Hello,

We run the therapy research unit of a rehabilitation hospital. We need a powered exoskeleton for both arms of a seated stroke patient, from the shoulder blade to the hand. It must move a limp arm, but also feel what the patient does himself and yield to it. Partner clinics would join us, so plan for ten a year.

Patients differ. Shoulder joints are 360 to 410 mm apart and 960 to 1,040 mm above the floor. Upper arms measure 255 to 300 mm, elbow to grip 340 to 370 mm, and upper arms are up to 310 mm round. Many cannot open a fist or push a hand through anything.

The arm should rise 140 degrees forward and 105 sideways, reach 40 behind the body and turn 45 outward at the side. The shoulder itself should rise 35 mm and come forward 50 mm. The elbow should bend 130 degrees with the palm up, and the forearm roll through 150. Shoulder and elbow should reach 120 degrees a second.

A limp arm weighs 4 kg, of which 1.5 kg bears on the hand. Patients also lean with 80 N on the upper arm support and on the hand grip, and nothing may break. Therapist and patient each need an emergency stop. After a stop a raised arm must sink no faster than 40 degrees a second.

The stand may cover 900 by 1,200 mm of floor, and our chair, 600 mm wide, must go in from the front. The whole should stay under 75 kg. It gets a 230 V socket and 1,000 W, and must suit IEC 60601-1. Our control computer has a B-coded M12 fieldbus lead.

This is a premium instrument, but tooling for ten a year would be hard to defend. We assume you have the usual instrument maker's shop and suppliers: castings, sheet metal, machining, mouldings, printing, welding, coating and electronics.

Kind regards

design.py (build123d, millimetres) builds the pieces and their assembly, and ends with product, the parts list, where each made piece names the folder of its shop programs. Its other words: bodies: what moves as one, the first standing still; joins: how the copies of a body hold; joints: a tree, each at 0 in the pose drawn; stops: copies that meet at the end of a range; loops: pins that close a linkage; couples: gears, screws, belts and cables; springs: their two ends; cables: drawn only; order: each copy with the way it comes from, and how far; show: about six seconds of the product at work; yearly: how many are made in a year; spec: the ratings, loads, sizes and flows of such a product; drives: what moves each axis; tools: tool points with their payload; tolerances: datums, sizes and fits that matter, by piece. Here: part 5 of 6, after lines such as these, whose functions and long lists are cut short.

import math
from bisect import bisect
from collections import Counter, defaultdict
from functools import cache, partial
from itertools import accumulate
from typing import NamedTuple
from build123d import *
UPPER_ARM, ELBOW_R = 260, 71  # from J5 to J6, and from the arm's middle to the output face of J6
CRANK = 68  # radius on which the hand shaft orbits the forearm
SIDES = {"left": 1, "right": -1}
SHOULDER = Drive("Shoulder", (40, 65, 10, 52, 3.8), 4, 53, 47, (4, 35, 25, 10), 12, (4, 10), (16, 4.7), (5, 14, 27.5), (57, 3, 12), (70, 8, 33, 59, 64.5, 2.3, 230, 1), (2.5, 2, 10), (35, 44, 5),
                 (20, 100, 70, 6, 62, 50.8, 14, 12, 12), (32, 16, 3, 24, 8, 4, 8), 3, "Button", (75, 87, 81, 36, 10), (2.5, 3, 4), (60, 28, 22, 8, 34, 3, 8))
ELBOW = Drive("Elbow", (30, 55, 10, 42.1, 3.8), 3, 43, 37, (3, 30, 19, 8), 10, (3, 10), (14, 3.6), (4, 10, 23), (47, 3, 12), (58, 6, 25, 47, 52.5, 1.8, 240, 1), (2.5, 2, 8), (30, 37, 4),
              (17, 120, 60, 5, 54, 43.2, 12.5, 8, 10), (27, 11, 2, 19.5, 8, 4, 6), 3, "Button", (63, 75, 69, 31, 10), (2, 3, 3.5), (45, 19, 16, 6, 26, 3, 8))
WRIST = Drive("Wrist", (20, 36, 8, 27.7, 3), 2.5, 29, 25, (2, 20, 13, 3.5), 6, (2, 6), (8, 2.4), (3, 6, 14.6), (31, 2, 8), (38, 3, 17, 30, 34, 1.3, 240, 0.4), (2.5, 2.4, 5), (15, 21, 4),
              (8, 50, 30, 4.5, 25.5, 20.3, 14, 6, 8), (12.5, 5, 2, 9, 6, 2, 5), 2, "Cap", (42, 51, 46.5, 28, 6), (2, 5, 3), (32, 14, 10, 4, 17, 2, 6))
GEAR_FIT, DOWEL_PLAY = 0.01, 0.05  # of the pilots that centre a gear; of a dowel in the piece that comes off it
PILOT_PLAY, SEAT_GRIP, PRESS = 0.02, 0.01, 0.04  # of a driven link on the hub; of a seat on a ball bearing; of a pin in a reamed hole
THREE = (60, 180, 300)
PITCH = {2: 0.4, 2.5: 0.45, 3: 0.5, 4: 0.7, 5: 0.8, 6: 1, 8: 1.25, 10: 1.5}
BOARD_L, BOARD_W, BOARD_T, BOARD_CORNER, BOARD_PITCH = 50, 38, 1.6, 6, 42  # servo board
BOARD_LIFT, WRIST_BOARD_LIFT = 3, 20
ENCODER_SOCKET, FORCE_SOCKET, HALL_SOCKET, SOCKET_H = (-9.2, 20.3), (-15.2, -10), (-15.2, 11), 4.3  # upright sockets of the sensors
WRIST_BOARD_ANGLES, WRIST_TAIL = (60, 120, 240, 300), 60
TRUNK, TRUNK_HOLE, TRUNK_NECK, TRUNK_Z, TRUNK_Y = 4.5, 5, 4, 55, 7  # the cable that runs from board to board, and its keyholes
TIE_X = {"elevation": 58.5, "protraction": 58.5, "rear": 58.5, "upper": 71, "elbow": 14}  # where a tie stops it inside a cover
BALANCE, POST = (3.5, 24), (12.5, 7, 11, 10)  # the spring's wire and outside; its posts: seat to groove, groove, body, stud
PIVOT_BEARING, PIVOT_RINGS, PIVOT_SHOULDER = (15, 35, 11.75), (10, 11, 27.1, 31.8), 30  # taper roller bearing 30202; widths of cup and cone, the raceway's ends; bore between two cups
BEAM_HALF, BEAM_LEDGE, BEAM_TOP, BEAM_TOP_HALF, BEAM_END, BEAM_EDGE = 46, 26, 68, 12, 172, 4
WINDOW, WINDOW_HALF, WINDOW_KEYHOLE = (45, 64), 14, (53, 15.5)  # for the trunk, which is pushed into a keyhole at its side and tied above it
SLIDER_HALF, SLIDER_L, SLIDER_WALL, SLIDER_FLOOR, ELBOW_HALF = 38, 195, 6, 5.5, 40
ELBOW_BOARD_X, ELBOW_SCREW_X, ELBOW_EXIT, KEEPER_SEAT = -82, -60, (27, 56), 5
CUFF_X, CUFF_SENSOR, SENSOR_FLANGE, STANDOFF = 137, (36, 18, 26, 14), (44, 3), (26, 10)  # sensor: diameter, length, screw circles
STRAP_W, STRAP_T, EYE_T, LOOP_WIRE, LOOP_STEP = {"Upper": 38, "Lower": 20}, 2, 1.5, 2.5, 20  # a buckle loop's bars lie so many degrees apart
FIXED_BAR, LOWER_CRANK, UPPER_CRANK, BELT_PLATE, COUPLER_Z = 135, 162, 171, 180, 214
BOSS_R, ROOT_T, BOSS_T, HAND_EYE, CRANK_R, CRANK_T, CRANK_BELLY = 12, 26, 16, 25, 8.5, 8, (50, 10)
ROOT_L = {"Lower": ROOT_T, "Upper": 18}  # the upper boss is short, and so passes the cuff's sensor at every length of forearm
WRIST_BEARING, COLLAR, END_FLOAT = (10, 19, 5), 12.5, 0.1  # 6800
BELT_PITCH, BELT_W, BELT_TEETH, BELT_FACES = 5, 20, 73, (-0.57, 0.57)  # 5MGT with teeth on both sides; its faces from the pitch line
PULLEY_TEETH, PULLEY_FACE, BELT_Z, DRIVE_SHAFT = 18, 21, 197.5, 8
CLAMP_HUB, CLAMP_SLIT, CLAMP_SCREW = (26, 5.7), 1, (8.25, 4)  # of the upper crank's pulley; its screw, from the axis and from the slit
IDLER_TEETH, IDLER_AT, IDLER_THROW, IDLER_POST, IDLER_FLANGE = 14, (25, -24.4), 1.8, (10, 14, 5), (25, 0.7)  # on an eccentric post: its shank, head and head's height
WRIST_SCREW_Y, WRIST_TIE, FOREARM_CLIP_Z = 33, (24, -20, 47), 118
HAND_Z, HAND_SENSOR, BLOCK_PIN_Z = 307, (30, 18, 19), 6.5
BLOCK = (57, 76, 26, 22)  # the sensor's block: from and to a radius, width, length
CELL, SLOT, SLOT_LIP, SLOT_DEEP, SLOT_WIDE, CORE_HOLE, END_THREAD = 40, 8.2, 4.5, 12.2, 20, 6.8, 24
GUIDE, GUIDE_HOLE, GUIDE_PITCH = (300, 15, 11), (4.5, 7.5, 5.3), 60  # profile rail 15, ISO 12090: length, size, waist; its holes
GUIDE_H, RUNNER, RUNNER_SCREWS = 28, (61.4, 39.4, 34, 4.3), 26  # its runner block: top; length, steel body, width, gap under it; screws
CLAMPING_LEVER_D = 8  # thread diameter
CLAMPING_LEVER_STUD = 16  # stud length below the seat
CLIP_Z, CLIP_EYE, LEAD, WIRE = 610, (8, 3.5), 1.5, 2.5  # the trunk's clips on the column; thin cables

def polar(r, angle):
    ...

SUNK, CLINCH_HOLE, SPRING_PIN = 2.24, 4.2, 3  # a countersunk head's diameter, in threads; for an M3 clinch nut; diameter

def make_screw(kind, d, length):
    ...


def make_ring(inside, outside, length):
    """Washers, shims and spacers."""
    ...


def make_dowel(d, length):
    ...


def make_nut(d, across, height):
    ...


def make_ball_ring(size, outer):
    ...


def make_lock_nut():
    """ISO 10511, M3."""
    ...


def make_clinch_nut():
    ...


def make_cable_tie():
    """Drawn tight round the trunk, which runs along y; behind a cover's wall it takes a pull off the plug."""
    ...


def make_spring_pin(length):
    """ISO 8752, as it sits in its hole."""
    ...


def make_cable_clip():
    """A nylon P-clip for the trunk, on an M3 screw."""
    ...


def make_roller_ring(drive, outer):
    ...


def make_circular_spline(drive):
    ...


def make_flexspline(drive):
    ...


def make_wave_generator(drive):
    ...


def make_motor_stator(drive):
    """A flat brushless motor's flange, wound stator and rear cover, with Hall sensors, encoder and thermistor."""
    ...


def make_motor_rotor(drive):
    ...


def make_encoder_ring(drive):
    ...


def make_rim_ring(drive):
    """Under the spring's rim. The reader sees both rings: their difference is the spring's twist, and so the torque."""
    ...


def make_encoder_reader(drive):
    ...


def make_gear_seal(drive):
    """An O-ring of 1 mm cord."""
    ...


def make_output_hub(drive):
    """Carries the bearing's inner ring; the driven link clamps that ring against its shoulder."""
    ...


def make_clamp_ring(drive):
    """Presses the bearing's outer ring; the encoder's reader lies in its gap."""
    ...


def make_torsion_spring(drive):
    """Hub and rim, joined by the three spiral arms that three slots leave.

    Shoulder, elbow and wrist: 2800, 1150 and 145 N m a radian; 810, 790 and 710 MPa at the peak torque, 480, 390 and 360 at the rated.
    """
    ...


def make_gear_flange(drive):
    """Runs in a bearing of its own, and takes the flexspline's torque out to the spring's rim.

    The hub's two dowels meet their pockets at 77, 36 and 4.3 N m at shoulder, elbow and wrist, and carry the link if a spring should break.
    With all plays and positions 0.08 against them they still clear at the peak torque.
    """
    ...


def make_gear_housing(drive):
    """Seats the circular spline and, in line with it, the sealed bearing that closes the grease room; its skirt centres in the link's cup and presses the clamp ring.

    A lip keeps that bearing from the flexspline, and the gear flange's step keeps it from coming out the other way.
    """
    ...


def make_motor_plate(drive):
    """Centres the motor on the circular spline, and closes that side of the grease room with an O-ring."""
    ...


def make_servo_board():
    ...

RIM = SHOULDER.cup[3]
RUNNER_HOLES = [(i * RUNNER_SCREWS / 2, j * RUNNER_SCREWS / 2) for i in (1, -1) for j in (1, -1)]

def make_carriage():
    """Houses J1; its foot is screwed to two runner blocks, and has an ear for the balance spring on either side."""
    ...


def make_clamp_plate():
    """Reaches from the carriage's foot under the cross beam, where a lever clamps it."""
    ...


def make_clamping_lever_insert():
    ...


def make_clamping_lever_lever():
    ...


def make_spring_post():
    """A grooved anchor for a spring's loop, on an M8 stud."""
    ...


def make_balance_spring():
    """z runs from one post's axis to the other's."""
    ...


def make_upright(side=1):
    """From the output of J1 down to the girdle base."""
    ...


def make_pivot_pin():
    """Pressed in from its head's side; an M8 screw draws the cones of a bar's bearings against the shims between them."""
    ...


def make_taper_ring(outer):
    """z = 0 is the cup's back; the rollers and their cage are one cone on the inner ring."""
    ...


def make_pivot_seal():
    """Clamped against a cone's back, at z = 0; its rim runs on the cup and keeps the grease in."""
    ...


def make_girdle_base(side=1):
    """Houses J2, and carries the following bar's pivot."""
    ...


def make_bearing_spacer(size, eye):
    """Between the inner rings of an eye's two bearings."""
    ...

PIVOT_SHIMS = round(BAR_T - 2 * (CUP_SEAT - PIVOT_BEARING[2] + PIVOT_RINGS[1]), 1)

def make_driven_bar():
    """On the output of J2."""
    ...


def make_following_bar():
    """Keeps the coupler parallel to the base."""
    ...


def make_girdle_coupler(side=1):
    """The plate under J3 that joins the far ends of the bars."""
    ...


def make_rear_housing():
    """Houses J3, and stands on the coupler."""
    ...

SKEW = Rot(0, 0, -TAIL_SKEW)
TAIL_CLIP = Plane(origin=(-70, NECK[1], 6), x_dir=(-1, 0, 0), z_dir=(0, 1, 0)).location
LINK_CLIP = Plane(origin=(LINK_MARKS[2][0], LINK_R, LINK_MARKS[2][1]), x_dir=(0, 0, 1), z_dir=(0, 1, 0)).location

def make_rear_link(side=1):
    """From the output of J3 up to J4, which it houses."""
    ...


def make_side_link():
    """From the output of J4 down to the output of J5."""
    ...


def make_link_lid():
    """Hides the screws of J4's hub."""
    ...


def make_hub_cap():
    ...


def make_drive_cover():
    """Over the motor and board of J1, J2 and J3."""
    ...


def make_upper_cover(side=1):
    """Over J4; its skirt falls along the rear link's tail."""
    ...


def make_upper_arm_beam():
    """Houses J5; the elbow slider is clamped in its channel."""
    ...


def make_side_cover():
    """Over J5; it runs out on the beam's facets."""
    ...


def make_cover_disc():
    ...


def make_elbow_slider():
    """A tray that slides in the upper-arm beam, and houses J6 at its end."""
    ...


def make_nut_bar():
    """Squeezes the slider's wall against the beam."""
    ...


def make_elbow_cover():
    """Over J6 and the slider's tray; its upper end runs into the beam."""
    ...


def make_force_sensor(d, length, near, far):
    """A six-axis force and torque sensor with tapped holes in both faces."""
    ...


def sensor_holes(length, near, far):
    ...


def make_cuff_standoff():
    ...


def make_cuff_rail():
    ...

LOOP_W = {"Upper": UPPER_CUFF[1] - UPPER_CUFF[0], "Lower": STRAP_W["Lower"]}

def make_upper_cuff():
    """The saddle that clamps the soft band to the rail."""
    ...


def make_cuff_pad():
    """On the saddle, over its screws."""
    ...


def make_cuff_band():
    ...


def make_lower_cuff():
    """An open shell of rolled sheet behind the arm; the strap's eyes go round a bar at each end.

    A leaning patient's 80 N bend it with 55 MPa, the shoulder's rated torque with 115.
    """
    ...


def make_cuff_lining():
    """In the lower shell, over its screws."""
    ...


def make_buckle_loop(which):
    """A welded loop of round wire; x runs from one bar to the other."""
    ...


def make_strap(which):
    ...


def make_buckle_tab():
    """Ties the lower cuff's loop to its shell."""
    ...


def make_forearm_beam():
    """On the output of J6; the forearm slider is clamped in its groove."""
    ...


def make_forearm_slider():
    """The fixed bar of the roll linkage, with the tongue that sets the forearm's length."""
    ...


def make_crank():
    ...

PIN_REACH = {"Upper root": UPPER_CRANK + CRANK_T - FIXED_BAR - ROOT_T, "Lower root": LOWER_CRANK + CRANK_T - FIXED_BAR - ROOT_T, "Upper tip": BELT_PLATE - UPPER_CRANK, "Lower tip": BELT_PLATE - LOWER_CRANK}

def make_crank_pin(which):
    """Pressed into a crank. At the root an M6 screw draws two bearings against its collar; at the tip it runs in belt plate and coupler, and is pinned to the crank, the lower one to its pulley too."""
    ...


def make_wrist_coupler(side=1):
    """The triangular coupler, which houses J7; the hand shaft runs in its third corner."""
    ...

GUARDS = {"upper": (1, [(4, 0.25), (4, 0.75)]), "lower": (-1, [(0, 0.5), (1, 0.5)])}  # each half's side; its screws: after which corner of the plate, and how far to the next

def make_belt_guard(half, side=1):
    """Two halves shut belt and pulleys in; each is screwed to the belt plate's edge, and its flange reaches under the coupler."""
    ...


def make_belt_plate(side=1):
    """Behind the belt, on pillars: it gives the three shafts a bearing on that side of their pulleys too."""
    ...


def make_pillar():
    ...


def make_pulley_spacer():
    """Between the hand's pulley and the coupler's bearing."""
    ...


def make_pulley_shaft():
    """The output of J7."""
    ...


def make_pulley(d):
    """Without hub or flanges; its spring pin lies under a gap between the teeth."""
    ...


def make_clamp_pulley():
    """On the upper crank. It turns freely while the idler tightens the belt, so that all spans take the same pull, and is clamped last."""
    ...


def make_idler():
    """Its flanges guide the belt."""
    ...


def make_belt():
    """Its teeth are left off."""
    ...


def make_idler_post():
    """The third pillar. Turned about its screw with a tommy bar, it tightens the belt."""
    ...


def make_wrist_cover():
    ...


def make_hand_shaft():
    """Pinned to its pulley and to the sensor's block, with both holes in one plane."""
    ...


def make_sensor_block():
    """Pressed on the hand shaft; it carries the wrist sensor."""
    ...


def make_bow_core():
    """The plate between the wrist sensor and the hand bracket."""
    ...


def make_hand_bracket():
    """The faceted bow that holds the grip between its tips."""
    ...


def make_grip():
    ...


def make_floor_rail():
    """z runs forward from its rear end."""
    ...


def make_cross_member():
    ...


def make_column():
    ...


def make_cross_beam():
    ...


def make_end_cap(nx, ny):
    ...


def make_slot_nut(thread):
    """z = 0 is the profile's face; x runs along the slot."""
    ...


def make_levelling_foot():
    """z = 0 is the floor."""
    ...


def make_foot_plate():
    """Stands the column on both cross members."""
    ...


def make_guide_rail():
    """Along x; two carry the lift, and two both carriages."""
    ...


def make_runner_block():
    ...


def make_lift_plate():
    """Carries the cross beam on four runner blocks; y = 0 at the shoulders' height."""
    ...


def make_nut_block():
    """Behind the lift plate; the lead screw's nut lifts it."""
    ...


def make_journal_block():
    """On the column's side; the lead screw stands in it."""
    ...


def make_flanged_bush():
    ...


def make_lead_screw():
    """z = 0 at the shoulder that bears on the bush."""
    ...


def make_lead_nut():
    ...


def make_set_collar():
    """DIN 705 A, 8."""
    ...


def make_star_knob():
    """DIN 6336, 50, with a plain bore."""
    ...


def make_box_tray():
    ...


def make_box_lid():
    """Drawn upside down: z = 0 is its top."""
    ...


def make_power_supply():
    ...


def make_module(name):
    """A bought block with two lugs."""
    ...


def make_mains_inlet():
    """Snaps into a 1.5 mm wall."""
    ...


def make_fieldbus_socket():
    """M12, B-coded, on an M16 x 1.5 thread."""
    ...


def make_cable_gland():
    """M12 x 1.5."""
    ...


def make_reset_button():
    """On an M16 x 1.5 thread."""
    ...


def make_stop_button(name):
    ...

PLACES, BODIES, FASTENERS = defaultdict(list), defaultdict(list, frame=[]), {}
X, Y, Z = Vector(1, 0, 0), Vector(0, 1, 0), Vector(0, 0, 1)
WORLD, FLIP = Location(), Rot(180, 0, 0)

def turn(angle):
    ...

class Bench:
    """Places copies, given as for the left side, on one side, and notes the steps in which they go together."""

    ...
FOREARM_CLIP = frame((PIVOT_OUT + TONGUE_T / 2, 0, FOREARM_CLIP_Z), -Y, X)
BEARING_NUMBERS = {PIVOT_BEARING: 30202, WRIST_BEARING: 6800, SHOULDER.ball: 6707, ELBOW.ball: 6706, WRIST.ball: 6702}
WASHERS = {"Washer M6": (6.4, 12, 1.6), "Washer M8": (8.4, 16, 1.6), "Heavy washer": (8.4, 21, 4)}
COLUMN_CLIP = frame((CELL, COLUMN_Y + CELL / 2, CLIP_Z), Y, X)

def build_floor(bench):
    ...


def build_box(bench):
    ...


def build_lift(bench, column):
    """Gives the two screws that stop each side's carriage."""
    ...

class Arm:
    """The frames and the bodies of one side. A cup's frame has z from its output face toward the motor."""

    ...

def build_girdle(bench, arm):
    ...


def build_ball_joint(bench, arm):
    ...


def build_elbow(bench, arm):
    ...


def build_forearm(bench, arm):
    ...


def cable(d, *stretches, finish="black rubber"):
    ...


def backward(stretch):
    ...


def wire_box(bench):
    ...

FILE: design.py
def wire_arm(bench, arm, start):
    run, board = bench.run, SHOULDER.z_motor + SHOULDER.motor[1] + BOARD_LIFT + BOARD_T
    eye = lambda body, at, way: run(body, at, ((CLIP_EYE[0], -5 * way, CLIP_EYE[1]), way * Y), ((CLIP_EYE[0], 5 * way, CLIP_EYE[1]), way * Y))
    encoder = lambda drive: (((drive.cup[0] / 2 - 1.5, 0, drive.z_ring + 1.8), (2, 0, 1)), ((drive.lead_r, 0, drive.z_skirt + 4), Z), ((drive.lead_r, 0, drive.cup[3]), Z), ((drive.cup[1] / 2 + 1.5, 0, drive.z_brim), Z))

    def up_to_board(joint, y):
        return run(*arm.modules[joint], ((41.5, y, 70), (-2, 0, 5)), ((34.5, y, 84), (-3, 0, 4)), ((BOARD_W / 2, y, board + 3), -X))

    def enter(joint, way):
        y = way * TRUNK_Y
        return run(*arm.modules[joint], ((TIE_X[joint] + 9, y, TRUNK_Z), -X), ((TIE_X[joint] - 2, y, TRUNK_Z), -X)) + up_to_board(joint, y)

    leave = lambda joint, way: backward(enter(joint, way))
    hand = bench.side  # a board is the same on both sides, so its sockets change sides
    (ex, ey), (fx, fy), (hx, hy) = ((x, hand * y) for x, y in (ENCODER_SOCKET, FORCE_SOCKET, HALL_SOCKET))
    for module in arm.modules.values():
        cable(LEAD, run(*module, *encoder(SHOULDER), ((42, 0, 58), (-1, 0, 2)), ((33, 15 * hand, 68), (-1, 2 * hand, 2)), ((22, 25 * hand, 82), (-2, 0.4 * hand, 3)), ((2, 28 * hand, board + 3), -X), ((ex, ey + 2 * hand, board + 3), (-1, -2 * hand, 0))))
        cable(2, run(*module, ((-27, 0, board - BOARD_LIFT - BOARD_T), Z), ((-BOARD_W / 2, 0, board + 3), X)))
        cable(LEAD, run(*module, ((-25, hy, board - BOARD_LIFT - BOARD_T), Z), ((hx - 2, hy, board + 3), X)))
    carriage, girdle, coupler, slider, wrist = (arm[name] for name in ("carriage", "girdle", "coupler", "elbow slider", "wrist coupler"))
    cable(TRUNK, start, eye("frame", COLUMN_CLIP, 1), run("frame", WORLD, ((110, 470, 650), (1, 0, 1))), run("lift", WORLD, ((215, 420, 790), Z)), run(carriage, WORLD, ((112, 322, 890), (-3, -3, 0))), enter("elevation", 1))
    cable(TRUNK, leave("elevation", -1), run(carriage, WORLD, ((125, 288, 893), X)), run(girdle, WORLD, ((195, 262, 885), (1, -2, -1)), ((188, 200, 860), (-1, -4, -1))), enter("protraction", -1))
    cable(TRUNK, leave("protraction", 1), run(girdle, WORLD, ((210, 195, 848), Y), ((215, 325, 900), (0, 1, 3))), run(coupler, WORLD, ((185, 310, 965), (-1, -3, 1)), ((158, 240, 988), -Y)), enter("rear", -1))
    cable(TRUNK, leave("rear", 1), run(coupler, WORLD, ((168, 240, 1008), (1, 4, 0)), ((225, 285, 1008), X), ((272, 268, 1040), (1, -2, 4))), run(arm["rear link"], arm.j4 * SKEW, ((-125, -7, 52), (4, 0, 1))), enter("upper", 1))
    cable(TRUNK, leave("upper", -1), run(arm["rear link"], arm.j4 * SKEW, ((-100, 24, 44), (0, 1, -1))), eye(arm["rear link"], arm.j4 * TAIL_CLIP, -1),
          run(arm["rear link"], arm.j4, ((-98, 46, -27), (-4, 2, -1)), ((-126, 66, -12), (0, 1, 2)), ((-104, 76, 8), X)),
          run(arm["side link"], arm.link, ((-76, 58, 16), (3, -1, -2))), eye(arm["side link"], arm.link * LINK_CLIP, 1),
          run(arm["side link"], arm.link, ((18, 72, -12), (2, 3, 0)), ((58, 112, -12), X)),  # long enough to go round the link's nose with the arm overhead
          run(arm["upper arm"], arm.j5, ((92, 62, -16), (-1, -4, 0)), ((62, 22, -20), (-1, -2, 0)), ((55, TRUNK_Y + 2, -2), Z), ((*WINDOW_KEYHOLE, BEAM_LEDGE - 2), Z), ((*WINDOW_KEYHOLE, RIM + 6), Z)), up_to_board("side", TRUNK_Y))
    tray, floor = partial(run, slider, arm.j6), SLIDER_FLOOR + BOARD_LIFT + BOARD_T
    cable(TRUNK, backward(up_to_board("side", -TRUNK_Y)),  # one loose turn in the beam's hollow pays out when the arm is lengthened
          run(arm["upper arm"], arm.j5, ((51, -TRUNK_Y, 36), (1, 0, -8)), ((93, 25, 10), X), ((110, 26, 27), Z), ((94, 0, 53), -Y)),
          tray(((-165, -21, 34), -Z), ((-150, -9, 15), (2, 1, 0)), ((ELBOW_BOARD_X - BOARD_W / 2 - 10, -TRUNK_Y, floor + 3), X), ((ELBOW_BOARD_X - BOARD_W / 2, -TRUNK_Y, floor + 3), X)))
    (y, z), top, wrist_board = ELBOW_EXIT, WRIST.z_brim + WRIST.brim[1] + WRIST_BOARD_LIFT + BOARD_T, partial(run, wrist, arm.j7 * turn(-90))
    cable(TRUNK, tray(((ELBOW_BOARD_X - BOARD_W / 2, TRUNK_Y, floor + 3), -X), ((ELBOW_BOARD_X - BOARD_W / 2 - 9, TRUNK_Y, floor + 3), -X), ((-124, 9, 27), Z), ((-108, 12, 42), X), ((-55, 20, 50), (6, 1, 1)),
                      ((-15, y, z), X), ((TIE_X["elbow"], y, z), X), ((34, y, z), X), ((85, 22, 62), X), ((122, -4, 36), (0, -1, -1))),
          run(arm["forearm"], arm.wrist, ((88, -70, 34), (0, 3, 1))), eye(arm["forearm slider"], arm.wrist * FOREARM_CLIP, -1), run(arm["forearm slider"], arm.wrist, ((108, -12, FIXED_BAR), X)),
          run(wrist, arm.j7, ((58, -22, -60), Z), ((44, -21, -10), (-1, 0, 3)), ((26, -20, 24), (-1, 0, 5)), (WRIST_TIE, Z), ((19, -28, top), (-2, -1, 2)), ((TRUNK_Y, -BOARD_W / 2, top + 3), Y)))
    cable(LEAD, run(slider, arm.j6 * turn(180), *encoder(ELBOW), ((48, 0, 54), X)), tray(((ELBOW_BOARD_X - ex, -ey, floor + SOCKET_H), -Z)))
    cable(2, tray(((-ELBOW.motor[0] / 2, -4, 59), -X), ((-45, -5, 50), (-1, 0, -2)), ((-48, 0, 22), -Z), ((ELBOW_BOARD_X + BOARD_W / 2, 0, floor + 3), -X)))
    cable(LEAD, tray(((*polar(ELBOW.motor[0] / 2, 205), 61), -X), ((-56, -11, 48), (-2, 0, -2)), ((ELBOW_BOARD_X - hx, -hy, floor + SOCKET_H), -Z)))
    cable(LEAD, tray(((CUFF_X - UPPER_ARM - CUFF_SENSOR[0] / 2, 0, -7), -X), ((-162, -10, -16), (-3, -1, 0)), ((-177, -8, 0), Z), ((-162, -14, 12), X), ((-118, -16, 22), (4, 0, 1)), ((-85, -fy, 28), X), ((ELBOW_BOARD_X - fx, -fy, floor + SOCKET_H), -Z)))
    cable(1, run(wrist, arm.j7 * turn(WRIST_TAIL), *encoder(WRIST), ((29, 0, top + 3), Z)), wrist_board(((-8, 8 + 6 * hand, top + 12), (1, hand - 1, 0)), ((ex, ey, top + SOCKET_H), -Z)))
    cable(LEAD, wrist_board(((-WRIST.motor[0] / 2, 0, 54), -X), ((-27, 0, 61), Z), ((-BOARD_W / 2, 0, top + 2), X)))
    cable(1, wrist_board(((*polar(WRIST.motor[0] / 2, 180 - 30 * hand), 55), (-2, hand, 0)), ((-24, hy, 62), Z), ((hx - 2, hy, top + 3), X)))
    cable(LEAD, wrist_board(((fx, fy, top + SOCKET_H), Z)), run(wrist, arm.j7, ((8, 3, top + 11), X), ((21, 0, 74), (3, 0, 1)), ((29.5, 0, 80), (1, 0, 2)), ((22, 0, 85.5), -X), ((-15, -2, 87), (-6, -1, 1))),
          run(arm["hand"], arm.hand, ((CRANK + 3, 0, HAND_Z + 18), (-3, 0, 1)), ((BLOCK[0] - 5, 0, HAND_Z + HAND_SENSOR[0] / 2), (-1, 0, -1))))


SHOP = Bench()
COLUMN = build_floor(SHOP)
CARRIAGE_STOPS = build_lift(SHOP, COLUMN)
build_box(SHOP)
TRUNKS = wire_box(SHOP)
ARMS = [Arm(name) for name in SIDES]
for each in ARMS:
    half_bench = Bench(each.side)
    for build in (build_girdle, build_ball_joint, build_elbow, build_forearm):
        build(half_bench, each)
    wire_arm(half_bench, each, TRUNKS[each.name])
    SHOP.steps += half_bench.steps

if __name__ == "__main__":
    assembly = Compound(children=[
        *[at * make_floor_rail() for at in PLACES["Floor rail"]],  # Floor rail
        *[at * make_cross_member() for at in PLACES["Cross member"]],  # Cross member
        *[at * make_slot_nut(8) for at in PLACES["Slot nut M8"]],  # Slot nut M8
        *[at * make_ring(*WASHERS["Heavy washer"]) for at in PLACES["Heavy washer"]],  # Heavy washer
        *[at * make_end_cap(2, 1) for at in PLACES["Beam cap"]],  # Beam cap
        *[at * make_end_cap(1, 1) for at in PLACES["Rail cap"]],  # Rail cap
        *[at * make_levelling_foot() for at in PLACES["Levelling foot"]],  # Levelling foot
        *[at * make_nut(8, 13, 6.8) for at in PLACES["Nut M8"]],  # Nut M8
        *[at * make_column() for at in PLACES["Column"]],  # Column
        *[at * make_foot_plate() for at in PLACES["Foot plate"]],  # Foot plate
        *[at * make_slot_nut(3) for at in PLACES["Slot nut M3"]],  # Slot nut M3
        *[at * make_cable_clip() for at in PLACES["Cable clip"]],  # Cable clip
        *[at * make_slot_nut(4) for at in PLACES["Slot nut M4"]],  # Slot nut M4
        *[at * make_end_cap(2, 2) for at in PLACES["Column cap"]],  # Column cap
        *[at * make_guide_rail() for at in PLACES["Guide rail"]],  # Guide rail
        *[at * make_runner_block() for at in PLACES["Runner block"]],  # Runner block
        *[at * make_journal_block() for at in PLACES["Journal block"]],  # Journal block
        *[at * make_flanged_bush() for at in PLACES["Flanged bush"]],  # Flanged bush
        *[at * make_cross_beam() for at in PLACES["Cross beam"]],  # Cross beam
        *[at * make_end_cap(3, 1) for at in PLACES["Cross beam cap"]],  # Cross beam cap
        *[at * make_lift_plate() for at in PLACES["Lift plate"]],  # Lift plate
        *[at * make_ring(*WASHERS["Washer M8"]) for at in PLACES["Washer M8"]],  # Washer M8
        *[at * make_nut_block() for at in PLACES["Nut block"]],  # Nut block
        *[at * make_lead_nut() for at in PLACES["Lead nut"]],  # Lead nut
        *[at * make_lead_screw() for at in PLACES["Lead screw"]],  # Lead screw
        *[at * make_set_collar() for at in PLACES["Set collar"]],  # Set collar
        *[at * make_star_knob() for at in PLACES["Star knob"]],  # Star knob
        *[at * make_spring_pin(16) for at in PLACES["Spring pin 16"]],  # Spring pin 16
        *[at * make_spring_pin(20) for at in PLACES["Spring pin 20"]],  # Spring pin 20
        *[at * make_box_tray() for at in PLACES["Box tray"]],  # Box tray
        *[at * make_mains_inlet() for at in PLACES["Mains inlet"]],  # Mains inlet
        *[at * make_fieldbus_socket() for at in PLACES["Fieldbus socket"]],  # Fieldbus socket
        *[at * make_reset_button() for at in PLACES["Reset button"]],  # Reset button
        *[at * make_nut(16, 24, 8) for at in PLACES["Lock nut M16"]],  # Lock nut M16
        *[at * make_cable_gland() for at in PLACES["Cable gland"]],  # Cable gland
        *[at * make_nut(12, 18, 6) for at in PLACES["Lock nut M12"]],  # Lock nut M12
        *[at * make_nut(4, 7, 3.2) for at in PLACES["Earth nut"]],  # Earth nut
        *[at * make_clinch_nut() for at in PLACES["Clinch nut"]],  # Clinch nut
        *[at * make_power_supply() for at in PLACES["Power supply"]],  # Power supply
        *[at * make_module("Fused terminals") for at in PLACES["Fused terminals"]],  # Fused terminals
        *[at * make_lock_nut() for at in PLACES["Lock nut M3"]],  # Lock nut M3
        *[at * make_module("Contactor") for at in PLACES["Contactor"]],  # Contactor
        *[at * make_module("Brake chopper") for at in PLACES["Brake chopper"]],  # Brake chopper
        *[at * make_module("Logic buffer") for at in PLACES["Logic buffer"]],  # Logic buffer
        *[at * make_module("Safety relay") for at in PLACES["Safety relay"]],  # Safety relay
        *[at * make_box_lid() for at in PLACES["Box lid"]],  # Box lid
        *[at * make_stop_button("Stop station") for at in PLACES["Stop station"]],  # Stop station
        *[at * make_stop_button("Foot stop") for at in PLACES["Foot stop"]],  # Foot stop
        *[at * make_carriage() for at in PLACES["Carriage"]],  # Carriage
        *[at * make_clamp_plate() for at in PLACES["Clamp plate"]],  # Clamp plate
        *[at * make_clamping_lever_insert() for at in PLACES["Lever insert"]],  # Lever insert
        *[at * make_clamping_lever_lever() for at in PLACES["Lever"]],  # Lever
        *[at * make_spring_post() for at in PLACES["Spring post"]],  # Spring post
        *[at * make_balance_spring() for at in PLACES["Balance spring"]],  # Balance spring
        *[at * make_roller_ring(SHOULDER, True) for at in PLACES["Shoulder bearing outer ring"]],  # Shoulder bearing outer ring
        *[at * make_roller_ring(SHOULDER, False) for at in PLACES["Shoulder bearing inner ring"]],  # Shoulder bearing inner ring
        *[at * make_output_hub(SHOULDER) for at in PLACES["Shoulder output hub"]],  # Shoulder output hub
        *[at * make_encoder_ring(SHOULDER) for at in PLACES["Shoulder encoder ring"]],  # Shoulder encoder ring
        *[at * make_rim_ring(SHOULDER) for at in PLACES["Shoulder rim ring"]],  # Shoulder rim ring
        *[at * make_clamp_ring(SHOULDER) for at in PLACES["Shoulder clamp ring"]],  # Shoulder clamp ring
        *[at * make_encoder_reader(SHOULDER) for at in PLACES["Shoulder encoder reader"]],  # Shoulder encoder reader
        *[at * make_torsion_spring(SHOULDER) for at in PLACES["Shoulder spring"]],  # Shoulder spring
        *[at * make_gear_flange(SHOULDER) for at in PLACES["Shoulder gear flange"]],  # Shoulder gear flange
        *[at * make_flexspline(SHOULDER) for at in PLACES["Shoulder flexspline"]],  # Shoulder flexspline
        *[at * make_gear_housing(SHOULDER) for at in PLACES["Shoulder gear housing"]],  # Shoulder gear housing
        *[at * make_ball_ring(SHOULDER.ball, True) for at in PLACES["Bearing 6707 outer ring"]],  # Bearing 6707 outer ring
        *[at * make_ball_ring(SHOULDER.ball, False) for at in PLACES["Bearing 6707 inner ring"]],  # Bearing 6707 inner ring
        *[at * make_circular_spline(SHOULDER) for at in PLACES["Shoulder circular spline"]],  # Shoulder circular spline
        *[at * make_gear_seal(SHOULDER) for at in PLACES["Shoulder gear seal"]],  # Shoulder gear seal
        *[at * make_motor_plate(SHOULDER) for at in PLACES["Shoulder motor plate"]],  # Shoulder motor plate
        *[at * make_motor_stator(SHOULDER) for at in PLACES["Shoulder motor stator"]],  # Shoulder motor stator
        *[at * make_motor_rotor(SHOULDER) for at in PLACES["Shoulder motor rotor"]],  # Shoulder motor rotor
        *[at * make_wave_generator(SHOULDER) for at in PLACES["Shoulder wave generator"]],  # Shoulder wave generator
        *[at * make_ring(3.2, 6, BOARD_LIFT) for at in PLACES["Spacer M3x3"]],  # Spacer M3x3
        *[at * make_servo_board() for at in PLACES["Servo board"]],  # Servo board
        *[at * make_cable_tie() for at in PLACES["Cable tie"]],  # Cable tie
        *[at * make_drive_cover() for at in PLACES["Drive cover"]],  # Drive cover
        *[at * make_girdle_base() for at in PLACES["Left girdle base"]],  # Left girdle base
        *[at * make_pivot_pin() for at in PLACES["Pivot pin"]],  # Pivot pin
        *[at * make_ring(PIVOT_BEARING[0], 21, PIVOT_SHIMS) for at in PLACES["Pivot shim"]],  # Pivot shim
        *[at * make_pivot_seal() for at in PLACES["Pivot seal"]],  # Pivot seal
        *[at * make_following_bar() for at in PLACES["Following bar"]],  # Following bar
        *[at * make_taper_ring(True) for at in PLACES["Bearing 30202 outer ring"]],  # Bearing 30202 outer ring
        *[at * make_taper_ring(False) for at in PLACES["Bearing 30202 inner ring"]],  # Bearing 30202 inner ring
        *[at * make_upright() for at in PLACES["Left upright"]],  # Left upright
        *[at * make_driven_bar() for at in PLACES["Driven bar"]],  # Driven bar
        *[at * make_girdle_coupler() for at in PLACES["Left girdle coupler"]],  # Left girdle coupler
        *[at * make_rear_housing() for at in PLACES["Rear housing"]],  # Rear housing
        *[at * make_rear_link() for at in PLACES["Left rear link"]],  # Left rear link
        *[at * make_upper_cover() for at in PLACES["Left upper cover"]],  # Left upper cover
        *[at * make_side_link() for at in PLACES["Side link"]],  # Side link
        *[at * make_link_lid() for at in PLACES["Link lid"]],  # Link lid
        *[at * make_upper_arm_beam() for at in PLACES["Upper arm beam"]],  # Upper arm beam
        *[at * make_side_cover() for at in PLACES["Side cover"]],  # Side cover
        *[at * make_hub_cap() for at in PLACES["Hub cap"]],  # Hub cap
        *[at * make_cover_disc() for at in PLACES["Cover disc"]],  # Cover disc
        *[at * make_elbow_slider() for at in PLACES["Elbow slider"]],  # Elbow slider
        *[at * make_roller_ring(ELBOW, True) for at in PLACES["Elbow bearing outer ring"]],  # Elbow bearing outer ring
        *[at * make_roller_ring(ELBOW, False) for at in PLACES["Elbow bearing inner ring"]],  # Elbow bearing inner ring
        *[at * make_output_hub(ELBOW) for at in PLACES["Elbow output hub"]],  # Elbow output hub
        *[at * make_encoder_ring(ELBOW) for at in PLACES["Elbow encoder ring"]],  # Elbow encoder ring
        *[at * make_rim_ring(ELBOW) for at in PLACES["Elbow rim ring"]],  # Elbow rim ring
        *[at * make_clamp_ring(ELBOW) for at in PLACES["Elbow clamp ring"]],  # Elbow clamp ring
        *[at * make_encoder_reader(ELBOW) for at in PLACES["Elbow encoder reader"]],  # Elbow encoder reader
        *[at * make_torsion_spring(ELBOW) for at in PLACES["Elbow spring"]],  # Elbow spring
        *[at * make_gear_flange(ELBOW) for at in PLACES["Elbow gear flange"]],  # Elbow gear flange
        *[at * make_flexspline(ELBOW) for at in PLACES["Elbow flexspline"]],  # Elbow flexspline
        *[at * make_gear_housing(ELBOW) for at in PLACES["Elbow gear housing"]],  # Elbow gear housing
        *[at * make_ball_ring(ELBOW.ball, True) for at in PLACES["Bearing 6706 outer ring"]],  # Bearing 6706 outer ring
        *[at * make_ball_ring(ELBOW.ball, False) for at in PLACES["Bearing 6706 inner ring"]],  # Bearing 6706 inner ring
        *[at * make_circular_spline(ELBOW) for at in PLACES["Elbow circular spline"]],  # Elbow circular spline
        *[at * make_gear_seal(ELBOW) for at in PLACES["Elbow gear seal"]],  # Elbow gear seal
        *[at * make_motor_plate(ELBOW) for at in PLACES["Elbow motor plate"]],  # Elbow motor plate
        *[at * make_motor_stator(ELBOW) for at in PLACES["Elbow motor stator"]],  # Elbow motor stator
        *[at * make_motor_rotor(ELBOW) for at in PLACES["Elbow motor rotor"]],  # Elbow motor rotor
        *[at * make_wave_generator(ELBOW) for at in PLACES["Elbow wave generator"]],  # Elbow wave generator
        *[at * make_force_sensor(*CUFF_SENSOR) for at in PLACES["Cuff sensor"]],  # Cuff sensor
        *[at * make_nut_bar() for at in PLACES["Nut bar"]],  # Nut bar
        *[at * make_elbow_cover() for at in PLACES["Elbow cover"]],  # Elbow cover
        *[at * make_cuff_standoff() for at in PLACES["Cuff standoff"]],  # Cuff standoff
        *[at * make_cuff_rail() for at in PLACES["Cuff rail"]],  # Cuff rail
        *[at * make_upper_cuff() for at in PLACES["Upper cuff"]],  # Upper cuff
        *[at * make_cuff_band() for at in PLACES["Cuff band"]],  # Cuff band
        *[at * make_buckle_loop("Upper") for at in PLACES["Upper loop"]],  # Upper loop
        *[at * make_strap("Upper") for at in PLACES["Upper strap"]],  # Upper strap
        *[at * make_cuff_pad() for at in PLACES["Cuff pad"]],  # Cuff pad
        *[at * make_lower_cuff() for at in PLACES["Lower cuff"]],  # Lower cuff
        *[at * make_cuff_lining() for at in PLACES["Cuff lining"]],  # Cuff lining
        *[at * make_buckle_tab() for at in PLACES["Buckle tab"]],  # Buckle tab
        *[at * make_buckle_loop("Lower") for at in PLACES["Lower loop"]],  # Lower loop
        *[at * make_strap("Lower") for at in PLACES["Lower strap"]],  # Lower strap
        *[at * make_forearm_beam() for at in PLACES["Forearm beam"]],  # Forearm beam
        *[at * make_forearm_slider() for at in PLACES["Forearm slider"]],  # Forearm slider
        *[at * make_ball_ring(WRIST_BEARING, True) for at in PLACES["Bearing 6800 outer ring"]],  # Bearing 6800 outer ring
        *[at * make_ball_ring(WRIST_BEARING, False) for at in PLACES["Bearing 6800 inner ring"]],  # Bearing 6800 inner ring
        *[at * make_bearing_spacer(WRIST_BEARING, ROOT_T) for at in PLACES["Root pin spacer"]],  # Root pin spacer
        *[at * make_bearing_spacer(WRIST_BEARING, ROOT_L["Upper"]) for at in PLACES["Upper root spacer"]],  # Upper root spacer
        *[at * make_ring(*WASHERS["Washer M6"]) for at in PLACES["Washer M6"]],  # Washer M6
        *[at * make_crank() for at in PLACES["Crank"]],  # Crank
        *[at * make_crank_pin("Lower root") for at in PLACES["Lower root pin"]],  # Lower root pin
        *[at * make_crank_pin("Lower tip") for at in PLACES["Lower tip pin"]],  # Lower tip pin
        *[at * make_crank_pin("Upper root") for at in PLACES["Upper root pin"]],  # Upper root pin
        *[at * make_crank_pin("Upper tip") for at in PLACES["Upper tip pin"]],  # Upper tip pin
        *[at * make_pulley(WRIST_BEARING[0]) for at in PLACES["Pulley"]],  # Pulley
        *[at * make_clamp_pulley() for at in PLACES["Clamp pulley"]],  # Clamp pulley
        *[at * make_belt_plate() for at in PLACES["Left belt plate"]],  # Left belt plate
        *[at * make_pillar() for at in PLACES["Pillar"]],  # Pillar
        *[at * make_wrist_coupler() for at in PLACES["Left wrist coupler"]],  # Left wrist coupler
        *[at * make_bearing_spacer(WRIST_BEARING, HAND_EYE) for at in PLACES["Hand shaft spacer"]],  # Hand shaft spacer
        *[at * make_roller_ring(WRIST, True) for at in PLACES["Wrist bearing outer ring"]],  # Wrist bearing outer ring
        *[at * make_roller_ring(WRIST, False) for at in PLACES["Wrist bearing inner ring"]],  # Wrist bearing inner ring
        *[at * make_output_hub(WRIST) for at in PLACES["Wrist output hub"]],  # Wrist output hub
        *[at * make_encoder_ring(WRIST) for at in PLACES["Wrist encoder ring"]],  # Wrist encoder ring
        *[at * make_rim_ring(WRIST) for at in PLACES["Wrist rim ring"]],  # Wrist rim ring
        *[at * make_clamp_ring(WRIST) for at in PLACES["Wrist clamp ring"]],  # Wrist clamp ring
        *[at * make_encoder_reader(WRIST) for at in PLACES["Wrist encoder reader"]],  # Wrist encoder reader
        *[at * make_torsion_spring(WRIST) for at in PLACES["Wrist spring"]],  # Wrist spring
        *[at * make_gear_flange(WRIST) for at in PLACES["Wrist gear flange"]],  # Wrist gear flange
        *[at * make_flexspline(WRIST) for at in PLACES["Wrist flexspline"]],  # Wrist flexspline
        *[at * make_gear_housing(WRIST) for at in PLACES["Wrist gear housing"]],  # Wrist gear housing
        *[at * make_ball_ring(WRIST.ball, True) for at in PLACES["Bearing 6702 outer ring"]],  # Bearing 6702 outer ring
        *[at * make_ball_ring(WRIST.ball, False) for at in PLACES["Bearing 6702 inner ring"]],  # Bearing 6702 inner ring
        *[at * make_circular_spline(WRIST) for at in PLACES["Wrist circular spline"]],  # Wrist circular spline
        *[at * make_gear_seal(WRIST) for at in PLACES["Wrist gear seal"]],  # Wrist gear seal
        *[at * make_motor_plate(WRIST) for at in PLACES["Wrist motor plate"]],  # Wrist motor plate
        *[at * make_motor_stator(WRIST) for at in PLACES["Wrist motor stator"]],  # Wrist motor stator
        *[at * make_motor_rotor(WRIST) for at in PLACES["Wrist motor rotor"]],  # Wrist motor rotor
        *[at * make_wave_generator(WRIST) for at in PLACES["Wrist wave generator"]],  # Wrist wave generator
        *[at * make_ring(3.2, 6, WRIST_BOARD_LIFT) for at in PLACES["Spacer M3x20"]],  # Spacer M3x20
        *[at * make_pulley_shaft() for at in PLACES["Pulley shaft"]],  # Pulley shaft
        *[at * make_pulley(DRIVE_SHAFT) for at in PLACES["Drive pulley"]],  # Drive pulley
        *[at * make_hand_shaft() for at in PLACES["Hand shaft"]],  # Hand shaft
        *[at * make_sensor_block() for at in PLACES["Sensor block"]],  # Sensor block
        *[at * make_force_sensor(*HAND_SENSOR, HAND_SENSOR[2]) for at in PLACES["Wrist sensor"]],  # Wrist sensor
        *[at * make_bow_core() for at in PLACES["Bow core"]],  # Bow core
        *[at * make_hand_bracket() for at in PLACES["Hand bracket"]],  # Hand bracket
        *[at * make_grip() for at in PLACES["Grip"]],  # Grip
        *[at * make_pulley_spacer() for at in PLACES["Pulley spacer"]],  # Pulley spacer

        *[at * make_idler_post() for at in PLACES["Idler post"]],  # Idler post
        *[at * make_idler() for at in PLACES["Idler"]],  # Idler
        *[at * make_wrist_cover() for at in PLACES["Wrist cover"]],  # Wrist cover
        *[at * make_belt() for at in PLACES["Belt"]],  # Belt
        *[at * make_belt_guard("upper") for at in PLACES["Left upper guard"]],  # Left upper guard
        *[at * make_belt_guard("lower") for at in PLACES["Left lower guard"]],  # Left lower guard
        *[at * make_girdle_base(-1) for at in PLACES["Right girdle base"]],  # Right girdle base
        *[at * make_upright(-1) for at in PLACES["Right upright"]],  # Right upright
        *[at * make_girdle_coupler(-1) for at in PLACES["Right girdle coupler"]],  # Right girdle coupler
        *[at * make_rear_link(-1) for at in PLACES["Right rear link"]],  # Right rear link
        *[at * make_upper_cover(-1) for at in PLACES["Right upper cover"]],  # Right upper cover
        *[at * make_wrist_coupler(-1) for at in PLACES["Right wrist coupler"]],  # Right wrist coupler
        *[at * make_belt_plate(-1) for at in PLACES["Right belt plate"]],  # Right belt plate
        *[at * make_belt_guard("upper", -1) for at in PLACES["Right upper guard"]],  # Right upper guard
        *[at * make_belt_guard("lower", -1) for at in PLACES["Right lower guard"]],  # Right lower guard
        *[at * make_screw("Button", 2.5, 6) for at in PLACES["Button screw M2.5x6"]],  # Button screw M2.5x6
        *[at * make_screw("Button", 3, 10) for at in PLACES["Button screw M3x10"]],  # Button screw M3x10
        *[at * make_screw("Button", 3, 12) for at in PLACES["Button screw M3x12"]],  # Button screw M3x12
        *[at * make_screw("Button", 3, 20) for at in PLACES["Button screw M3x20"]],  # Button screw M3x20
        *[at * make_screw("Button", 3, 6) for at in PLACES["Button screw M3x6"]],  # Button screw M3x6
        *[at * make_screw("Button", 3, 8) for at in PLACES["Button screw M3x8"]],  # Button screw M3x8
        *[at * make_screw("Button", 4, 12) for at in PLACES["Button screw M4x12"]],  # Button screw M4x12
        *[at * make_screw("Button", 4, 6) for at in PLACES["Button screw M4x6"]],  # Button screw M4x6
        *[at * make_screw("Button", 5, 12) for at in PLACES["Button screw M5x12"]],  # Button screw M5x12
        *[at * make_screw("Button", 6, 12) for at in PLACES["Button screw M6x12"]],  # Button screw M6x12
        *[at * make_screw("Button", 8, 16) for at in PLACES["Button screw M8x16"]],  # Button screw M8x16
        *[at * make_screw("Cap", 2, 20) for at in PLACES["Cap screw M2x20"]],  # Cap screw M2x20
        *[at * make_screw("Cap", 2, 5) for at in PLACES["Cap screw M2x5"]],  # Cap screw M2x5
        *[at * make_screw("Cap", 2, 6) for at in PLACES["Cap screw M2x6"]],  # Cap screw M2x6
        *[at * make_screw("Cap", 2, 8) for at in PLACES["Cap screw M2x8"]],  # Cap screw M2x8
        *[at * make_screw("Cap", 3, 10) for at in PLACES["Cap screw M3x10"]],  # Cap screw M3x10
        *[at * make_screw("Cap", 3, 16) for at in PLACES["Cap screw M3x16"]],  # Cap screw M3x16
        *[at * make_screw("Cap", 3, 20) for at in PLACES["Cap screw M3x20"]],  # Cap screw M3x20
        *[at * make_screw("Cap", 3, 25) for at in PLACES["Cap screw M3x25"]],  # Cap screw M3x25
        *[at * make_screw("Cap", 3, 30) for at in PLACES["Cap screw M3x30"]],  # Cap screw M3x30
        *[at * make_screw("Cap", 4, 16) for at in PLACES["Cap screw M4x16"]],  # Cap screw M4x16
        *[at * make_screw("Cap", 4, 20) for at in PLACES["Cap screw M4x20"]],  # Cap screw M4x20
        *[at * make_screw("Cap", 4, 35) for at in PLACES["Cap screw M4x35"]],  # Cap screw M4x35
        *[at * make_screw("Cap", 4, 40) for at in PLACES["Cap screw M4x40"]],  # Cap screw M4x40
        *[at * make_screw("Cap", 4, 6) for at in PLACES["Cap screw M4x6"]],  # Cap screw M4x6
        *[at * make_screw("Cap", 4, 8) for at in PLACES["Cap screw M4x8"]],  # Cap screw M4x8
        *[at * make_screw("Cap", 6, 25) for at in PLACES["Cap screw M6x25"]],  # Cap screw M6x25
        *[at * make_screw("Cap", 6, 30) for at in PLACES["Cap screw M6x30"]],  # Cap screw M6x30
        *[at * make_screw("Cap", 8, 10) for at in PLACES["Cap screw M8x10"]],  # Cap screw M8x10
        *[at * make_screw("Cap", 8, 25) for at in PLACES["Cap screw M8x25"]],  # Cap screw M8x25
        *[at * make_screw("Cap", 8, 45) for at in PLACES["Cap screw M8x45"]],  # Cap screw M8x45
        *[at * make_screw("Cap", 8, 55) for at in PLACES["Cap screw M8x55"]],  # Cap screw M8x55
        *[at * make_screw("Countersunk", 4, 12) for at in PLACES["Countersunk screw M4x12"]],  # Countersunk screw M4x12
        *[at * make_screw("Countersunk", 4, 16) for at in PLACES["Countersunk screw M4x16"]],  # Countersunk screw M4x16
        *[at * make_screw("Countersunk", 8, 35) for at in PLACES["Countersunk screw M8x35"]],  # Countersunk screw M8x35
        *[at * make_dowel(2, 6) for at in PLACES["Dowel 2x6"]],  # Dowel 2x6
        *[at * make_dowel(2, 8) for at in PLACES["Dowel 2x8"]],  # Dowel 2x8
        *[at * make_dowel(3, 10) for at in PLACES["Dowel 3x10"]],  # Dowel 3x10
        *[at * make_dowel(3, 14) for at in PLACES["Dowel 3x14"]],  # Dowel 3x14
        *[at * make_dowel(3, 6) for at in PLACES["Dowel 3x6"]],  # Dowel 3x6
        *[at * make_dowel(4, 10) for at in PLACES["Dowel 4x10"]],  # Dowel 4x10
        *[at * make_dowel(4, 16) for at in PLACES["Dowel 4x16"]],  # Dowel 4x16
        *[at * make_dowel(5, 14) for at in PLACES["Dowel 5x14"]],  # Dowel 5x14
        *[at * make_screw("Set", 3, 6) for at in PLACES["Set screw M3x6"]],  # Set screw M3x6
        *[at * make_screw("Set", 4, 4) for at in PLACES["Set screw M4x4"]],  # Set screw M4x4
    ])


def made(material, finish, *names):
    return {name: {"folder": name.lower().replace(" ", "_"), "material": material, "finish": finish} for name in names}


def bought(name, material, finish, grams, threads=(), **more):
    return {"bought": name, "material": material, "finish": finish, "grams": grams, **({"threads": list(threads)} if threads else {}), **more}


def thread(d, points, z0, z1, male=False, pitch=None):
    return [{"male": male, "d": d, "pitch": pitch or PITCH[d], "from": [x, y, z0], "to": [x, y, z1]} for x, y in points]


def on_circle(d, angles):
    return [polar(d / 2, a) for a in angles]


def drive_pieces(drive, motor, gear, bearing, ball, grams):
    name, (d, od, width, *_), back = drive.name, drive.bearing, drive.z_motor + drive.motor[1]
    motor = f"flat brushless motor {drive.motor[0]}, 48 V, {motor}, with Hall sensors, encoder and thermistor"
    gear = f"strain wave reducer, short cup component set {drive.gear[0]}, {drive.gear[1]} to 1, {gear} N m"
    bearing = f"crossed roller bearing {d} x {od} x {width}, split outer ring, {bearing} kN"
    ball = "thin section ball bearing {}-2RS, {} x {} x {}, sealed, {} kN".format(BEARING_NUMBERS[drive.ball], *drive.ball, ball)
    encoder = f"magnetic encoder, rings {drive.boss + 4} and {drive.spring[0]} with twin reader, absolute 18 bit, BiSS"
    holes = thread(drive.motor[5], on_circle(drive.motor[4], THREE), drive.z_motor, drive.z_motor + 6.5)
    holes += thread(3, on_circle(BOARD_PITCH, (90, 270)), back, back - 8) if drive is SHOULDER else []
    parts = {"motor stator": (motor, "steel", "aluminium" if drive is ELBOW else "black paint"), "motor rotor": (motor, "steel", "steel"), "circular spline": (gear, "steel", "steel"), "flexspline": (gear, "steel", "steel"),
             "wave generator": (gear, "steel", "steel"), "bearing outer ring": (bearing, "steel", "steel"), "bearing inner ring": (bearing, "steel", "steel"),
             "encoder ring": (encoder, "steel", "blackened steel"), "encoder reader": (encoder, "PA6", "black plastic"), "rim ring": (encoder, "steel", "blackened steel")}
    return {
        **{f"{name} {part}": bought(*words, mass, holes if part == "motor stator" else ()) for (part, words), mass in zip(parts.items(), grams)},
        **{f"Bearing {BEARING_NUMBERS[drive.ball]} {ring} ring": bought(ball, "steel", "steel", mass) for ring, mass in zip(("outer", "inner"), grams[-2:])},
        f"{name} gear seal": {"bought": f"ORING {drive.gear[2]}x1"},
        **made(STRONG, "aluminium", f"{name} output hub", f"{name} gear flange"),
        **made(ALUMINIUM, "aluminium", f"{name} gear housing", f"{name} motor plate", f"{name} clamp ring"),
        **made("alloy steel 42CrMo4", "blackened steel", f"{name} spring"),
    }


def gear_tolerances(drive):
    """The seats that centre flexspline and wave generator in the circular spline, each pair cut in one chucking; and the dowel holes and pockets that set the twist stop."""
    od, neck = drive.gear[2], drive.ball[0] - GEAR_FIT
    on = lambda d, z: [-d / 2, 0, z]
    pair = lambda face, first, second, size, band=0.02: {"datums": [face, first], "features": [{"at": first, "size": size}, {"at": second, "size": size, "position": band}]}
    true = lambda z, *circles: [{"at": on(way * d, z), "position": 0.04} for d in circles for way in (1, -1)]
    dowels = lambda z, pilot, into, *circles: {"datums": [on(drive.pilot + 2, z), on(pilot, z + 0.5)], "features": true(z + into, *circles)}
    flange = pair(on(neck - 2, drive.z_flex), on(neck, drive.z_flex - 2), on(drive.flex[1] - GEAR_FIT, drive.z_flex + 0.5), "h6", 0.025)
    return {f"{drive.name} gear housing": pair(on(od - 2, drive.z_spline), on(od, drive.z_spline + 1), on(drive.ball[1] - SEAT_GRIP, drive.z_ball + 1), "H6"),
            f"{drive.name} gear flange": {**flange, "features": flange["features"] + true(drive.z_flange + 1, drive.hub_screw[2], drive.spring[4])},
            f"{drive.name} motor plate": pair(on(drive.cup[1] - 2, drive.z_brim), on(od, drive.z_top - 0.5), on(drive.motor[2], drive.z_motor - 1), "H6", 0.025),
            f"{drive.name} output hub": dowels(drive.z_spring, drive.pilot - GEAR_FIT, -1, drive.hub_screw[2]),
            f"{drive.name} spring": dowels(0, drive.pilot, 1, drive.hub_screw[2], drive.spring[4])}


def sensor_threads(length, near, far):
    return [t for circle, angles, z0, z1 in sensor_holes(length, near, far) for t in thread(3, on_circle(circle, angles), z0, z1)]


def both_sides(*names):
    return [arm.own(name) for arm in ARMS for name in names]


def moves(**angles):
    """Both arms alike, to these angles of their joints."""
    return {arm[joint]: angle - arm.pose[joint] for arm in ARMS for joint, angle in angles.items()}


ALUMINIUM, STRONG, CENTRE = "aluminium 6061-T6", "aluminium 7075-T6", [(0, 0)]
LIFT_UNIT, PULLEY_NAME = "lead screw Tr12 x 3, ends machined, with bronze flange nut", f"toothed pulley, {PULLEY_TEETH} teeth, 5MGT, {PULLEY_FACE} wide, no hub or flanges, cross hole {SPRING_PIN}"
GUIDE_NAME, LEVER_NAME = f"profile rail and carriage 15, standard, {GUIDE[0]} long, 11.4 kN", "adjustable clamping lever M8 x 16, lever 63 mm, zinc"

product = {
    "name": "Two-armed rehabilitation exoskeleton",
    "yearly": 10,
    "pieces": {
        **made("aluminium 6063-T6", "aluminium", "Floor rail", "Cross member", "Column", "Cross beam"),
        **made(ALUMINIUM, "aluminium", "Foot plate", "Lift plate", "Nut block", "Journal block", "Carriage", "Rear housing", "Side link", "Upper arm beam", "Elbow slider", "Cuff standoff", "Cuff rail",
               "Forearm beam", "Sensor block", "Bow core", "Pulley spacer", "Root pin spacer", "Upper root spacer", "Hand shaft spacer", "Pillar", *both_sides("upright", "girdle base", "girdle coupler", "rear link", "wrist coupler")),
        **made(STRONG, "aluminium", "Driven bar", "Following bar", "Forearm slider", "Crank", *both_sides("belt plate")),
        **made("stainless steel 420", "stainless steel", "Pivot pin", "Hand shaft", "Pulley shaft", "Idler post", *(f"{which} pin" for which in PIN_REACH)),
        **made("stainless steel 304", "stainless steel", "Nut bar", "Clamp plate"),
        **made("aluminium 5052-H32", "light grey paint", "Box tray", "Box lid"),
        **made("aluminium 5052-H32", "white paint", "Lower cuff"),
        **made("aluminium 5052-H32", "aluminium", "Cover disc"),
        **made("PA12", "white paint", "Drive cover", *both_sides("upper cover"), "Side cover", "Elbow cover", "Wrist cover", "Link lid", "Hub cap", "Hand bracket", "Upper cuff",
               *both_sides(*(f"{half} guard" for half in GUARDS))),
        **made("acetal (POM)", "black plastic", "Grip"),
        **made("FR4", "green", "Servo board"),
        **drive_pieces(SHOULDER, "0.5 N m, 4.5 A", 34, 10.6, 1.6, (260, 140, 70, 25, 45, 93, 67, 6, 1, 6, 9, 6)),
        **drive_pieces(ELBOW, "0.17 N m, 2 A", 27, 8.36, 0.95, (100, 50, 48, 16, 31, 71, 49, 5, 0.8, 5, 5, 3)),
        **drive_pieces(WRIST, "0.04 N m, 0.5 A", 1.8, 3.1, 0.58, (32, 18, 12, 4, 8, 24, 16, 2, 0.2, 2, 2, 1.3)),
        **{f"Bearing 6800 {ring} ring": {"bought": "BEARING 6800"} for ring in ("outer", "inner")},
        **{f"Bearing 30202 {ring} ring": bought("taper roller bearing 30202, 15 x 35 x 11.75", "bearing steel 100Cr6", "steel", grams) for ring, grams in (("outer", 16), ("inner", 34))},
        **{f"Slot nut M{d}": bought(f"sliding T-slot nut M{d} for 8 mm slots, steel, with spring ball", "steel", "zinc steel", 12.6, thread(d, CENTRE, 1.2 - SLOT_LIP, -SLOT_LIP - 6.4)) for d in (3, 4, 8)},
        **{f"{name} cap": bought(f"end cap for profile {size}, slot 8", "PA6", "black plastic", grams) for name, size, grams in (("Rail", "40 x 40", 6), ("Beam", "80 x 40", 11), ("Cross beam", "120 x 40", 16), ("Column", "80 x 80", 22))},
        **{f"Spacer M3x{length}": bought(f"aluminium round spacer M3 x {length}, plain, outside 6", "aluminium", "aluminium", round(0.055 * length, 1)) for length in (BOARD_LIFT, WRIST_BOARD_LIFT)},
        **{f"Lock nut M{d}": {"bought": f"ISO4035 M{d}x1.5"} for d in (12, 16)},
        **FASTENERS,
        "Belt": bought(f"timing belt 5MGT, teeth on both sides, pitch {BELT_PITCH}, {BELT_W} wide, endless, {BELT_TEETH * BELT_PITCH} long, {BELT_TEETH} teeth", "rubber", "black rubber", 34),
        "Cable clip": bought("nylon P-clip 5 mm, 8 wide, M3, black", "PA6", "black plastic", 0.3),
        "Cable tie": bought("cable tie 2.5 x 100, nylon, 80 N", "PA6", "black plastic", 0.3, flexible=True),
        "Nut M8": {"bought": "ISO4032 M8"},
        "Earth nut": {"bought": "ISO4032 M4"},
        "Lock nut M3": {"bought": "ISO10511 M3"},
        "Clinch nut": {"bought": "CLINCH M3"},
        **{f"Washer M{d}": {"bought": f"ISO7089 M{d}"} for d in (6, 8)},
        "Heavy washer": bought("heavy washer 8.4 x 21 x 4, DIN 7349", "steel", "zinc steel", 9.1),
        **{f"Spring pin {length}": bought(f"slotted spring pin ISO 8752 3 x {length}, heavy duty, 6.32 kN", "spring steel", "blackened steel", round(0.033 * length, 2), flexible=True) for length in (16, 20)},
        "Guide rail": bought(GUIDE_NAME, "steel", "steel", 435),
        "Runner block": bought(GUIDE_NAME, "steel", "steel", 180, thread(4, RUNNER_HOLES, GUIDE_H, GUIDE_H - 5)),
        "Lever insert": bought(LEVER_NAME, "mild steel", "blackened steel", 20, thread(CLAMPING_LEVER_D, CENTRE, 0, -CLAMPING_LEVER_STUD, True)),
        "Lever": bought(LEVER_NAME, "zinc die casting", "black paint", 60),
        "Spring post": bought("grooved spring anchor, M8 stud 10 long, hexagon socket", "steel", "blackened steel", 14, thread(8, CENTRE, 0, -POST[3], True)),
        "Balance spring": bought("extension spring with loops, wire 3.5, outside 24, 30 coils, free length 143, initial tension 105 N, 5.9 N/mm, to 480 N", "spring steel", "zinc steel", 160),
        "Pivot shim": bought(f"shim rings 15 x 21, DIN 988, a stack of {PIVOT_SHIMS}", "steel", "steel", 4.5),
        "Pivot seal": bought("Nilos ring 30202 AV, sheet steel", "steel", "zinc steel", 2),
        "Levelling foot": bought("levelling foot, M8 stud 40 long, pad 40", "steel", "black plastic", 32, thread(8, CENTRE, 21, 61, True)),
        "Flanged bush": bought("flanged plain bush 8 x 10 x 10, flange 15, plastic", "acetal (POM)", "grey plastic", 0.6),
        "Lead screw": bought(LIFT_UNIT, "steel", "steel", 180),
        "Lead nut": bought(LIFT_UNIT, "phosphor bronze", "bronze", 60),
        "Set collar": bought("set collar 8, DIN 705 A", "steel", "zinc steel", 9, [{"male": False, "d": 4, "pitch": 0.7, "from": [8, 0, 4], "to": [4, 0, 4]}]),
        "Star knob": bought("star knob 50, steel bush with plain bore 10, DIN 6336", "PA6", "black plastic", 38),
        "Pulley": bought(f"{PULLEY_NAME}, bore {WRIST_BEARING[0]}", "aluminium", "aluminium", 24),
        "Clamp pulley": bought(f"toothed pulley, {PULLEY_TEETH} teeth, 5MGT, {PULLEY_FACE} wide, no flanges, clamp hub for M3, bore {WRIST_BEARING[0]}", "aluminium", "aluminium", 30,
                               [{"male": False, "d": 3, "pitch": PITCH[3], **{end: [CLAMP_SCREW[0], y, (PULLEY_FACE + CLAMP_HUB[1]) / 2] for end, y in (("from", -CLAMP_SLIT / 2), ("to", -8.5))}}]),
        "Drive pulley": bought(f"{PULLEY_NAME}, bore {DRIVE_SHAFT}", "aluminium", "aluminium", 26),
        "Idler": bought(f"toothed idler pulley, {IDLER_TEETH} teeth, 5MGT, flanged, {BELT_W} mm belt, with needle bearing, bore {IDLER_POST[0]}", "aluminium", "aluminium", 18),
        "Cuff sensor": bought("six-axis force and torque sensor 36 x 18 with flange 44, 580 N, 20 N m, bears five times that", "stainless steel 304", "chrome", 90, sensor_threads(*CUFF_SENSOR[1:])),
        "Wrist sensor": bought("six-axis force and torque sensor 30 x 18, 250 N, 8 N m, bears five times that", "stainless steel 304", "chrome", 55, sensor_threads(HAND_SENSOR[1], HAND_SENSOR[2], HAND_SENSOR[2])),
        "Cuff band": bought(f"padded webbing {LOOP_W['Upper']} wide, with a sewn eye", "fabric", "white fabric", 12),
        "Buckle tab": bought(f"webbing {STRAP_W['Lower']} wide, with two sewn eyes", "fabric", "black fabric", 1),
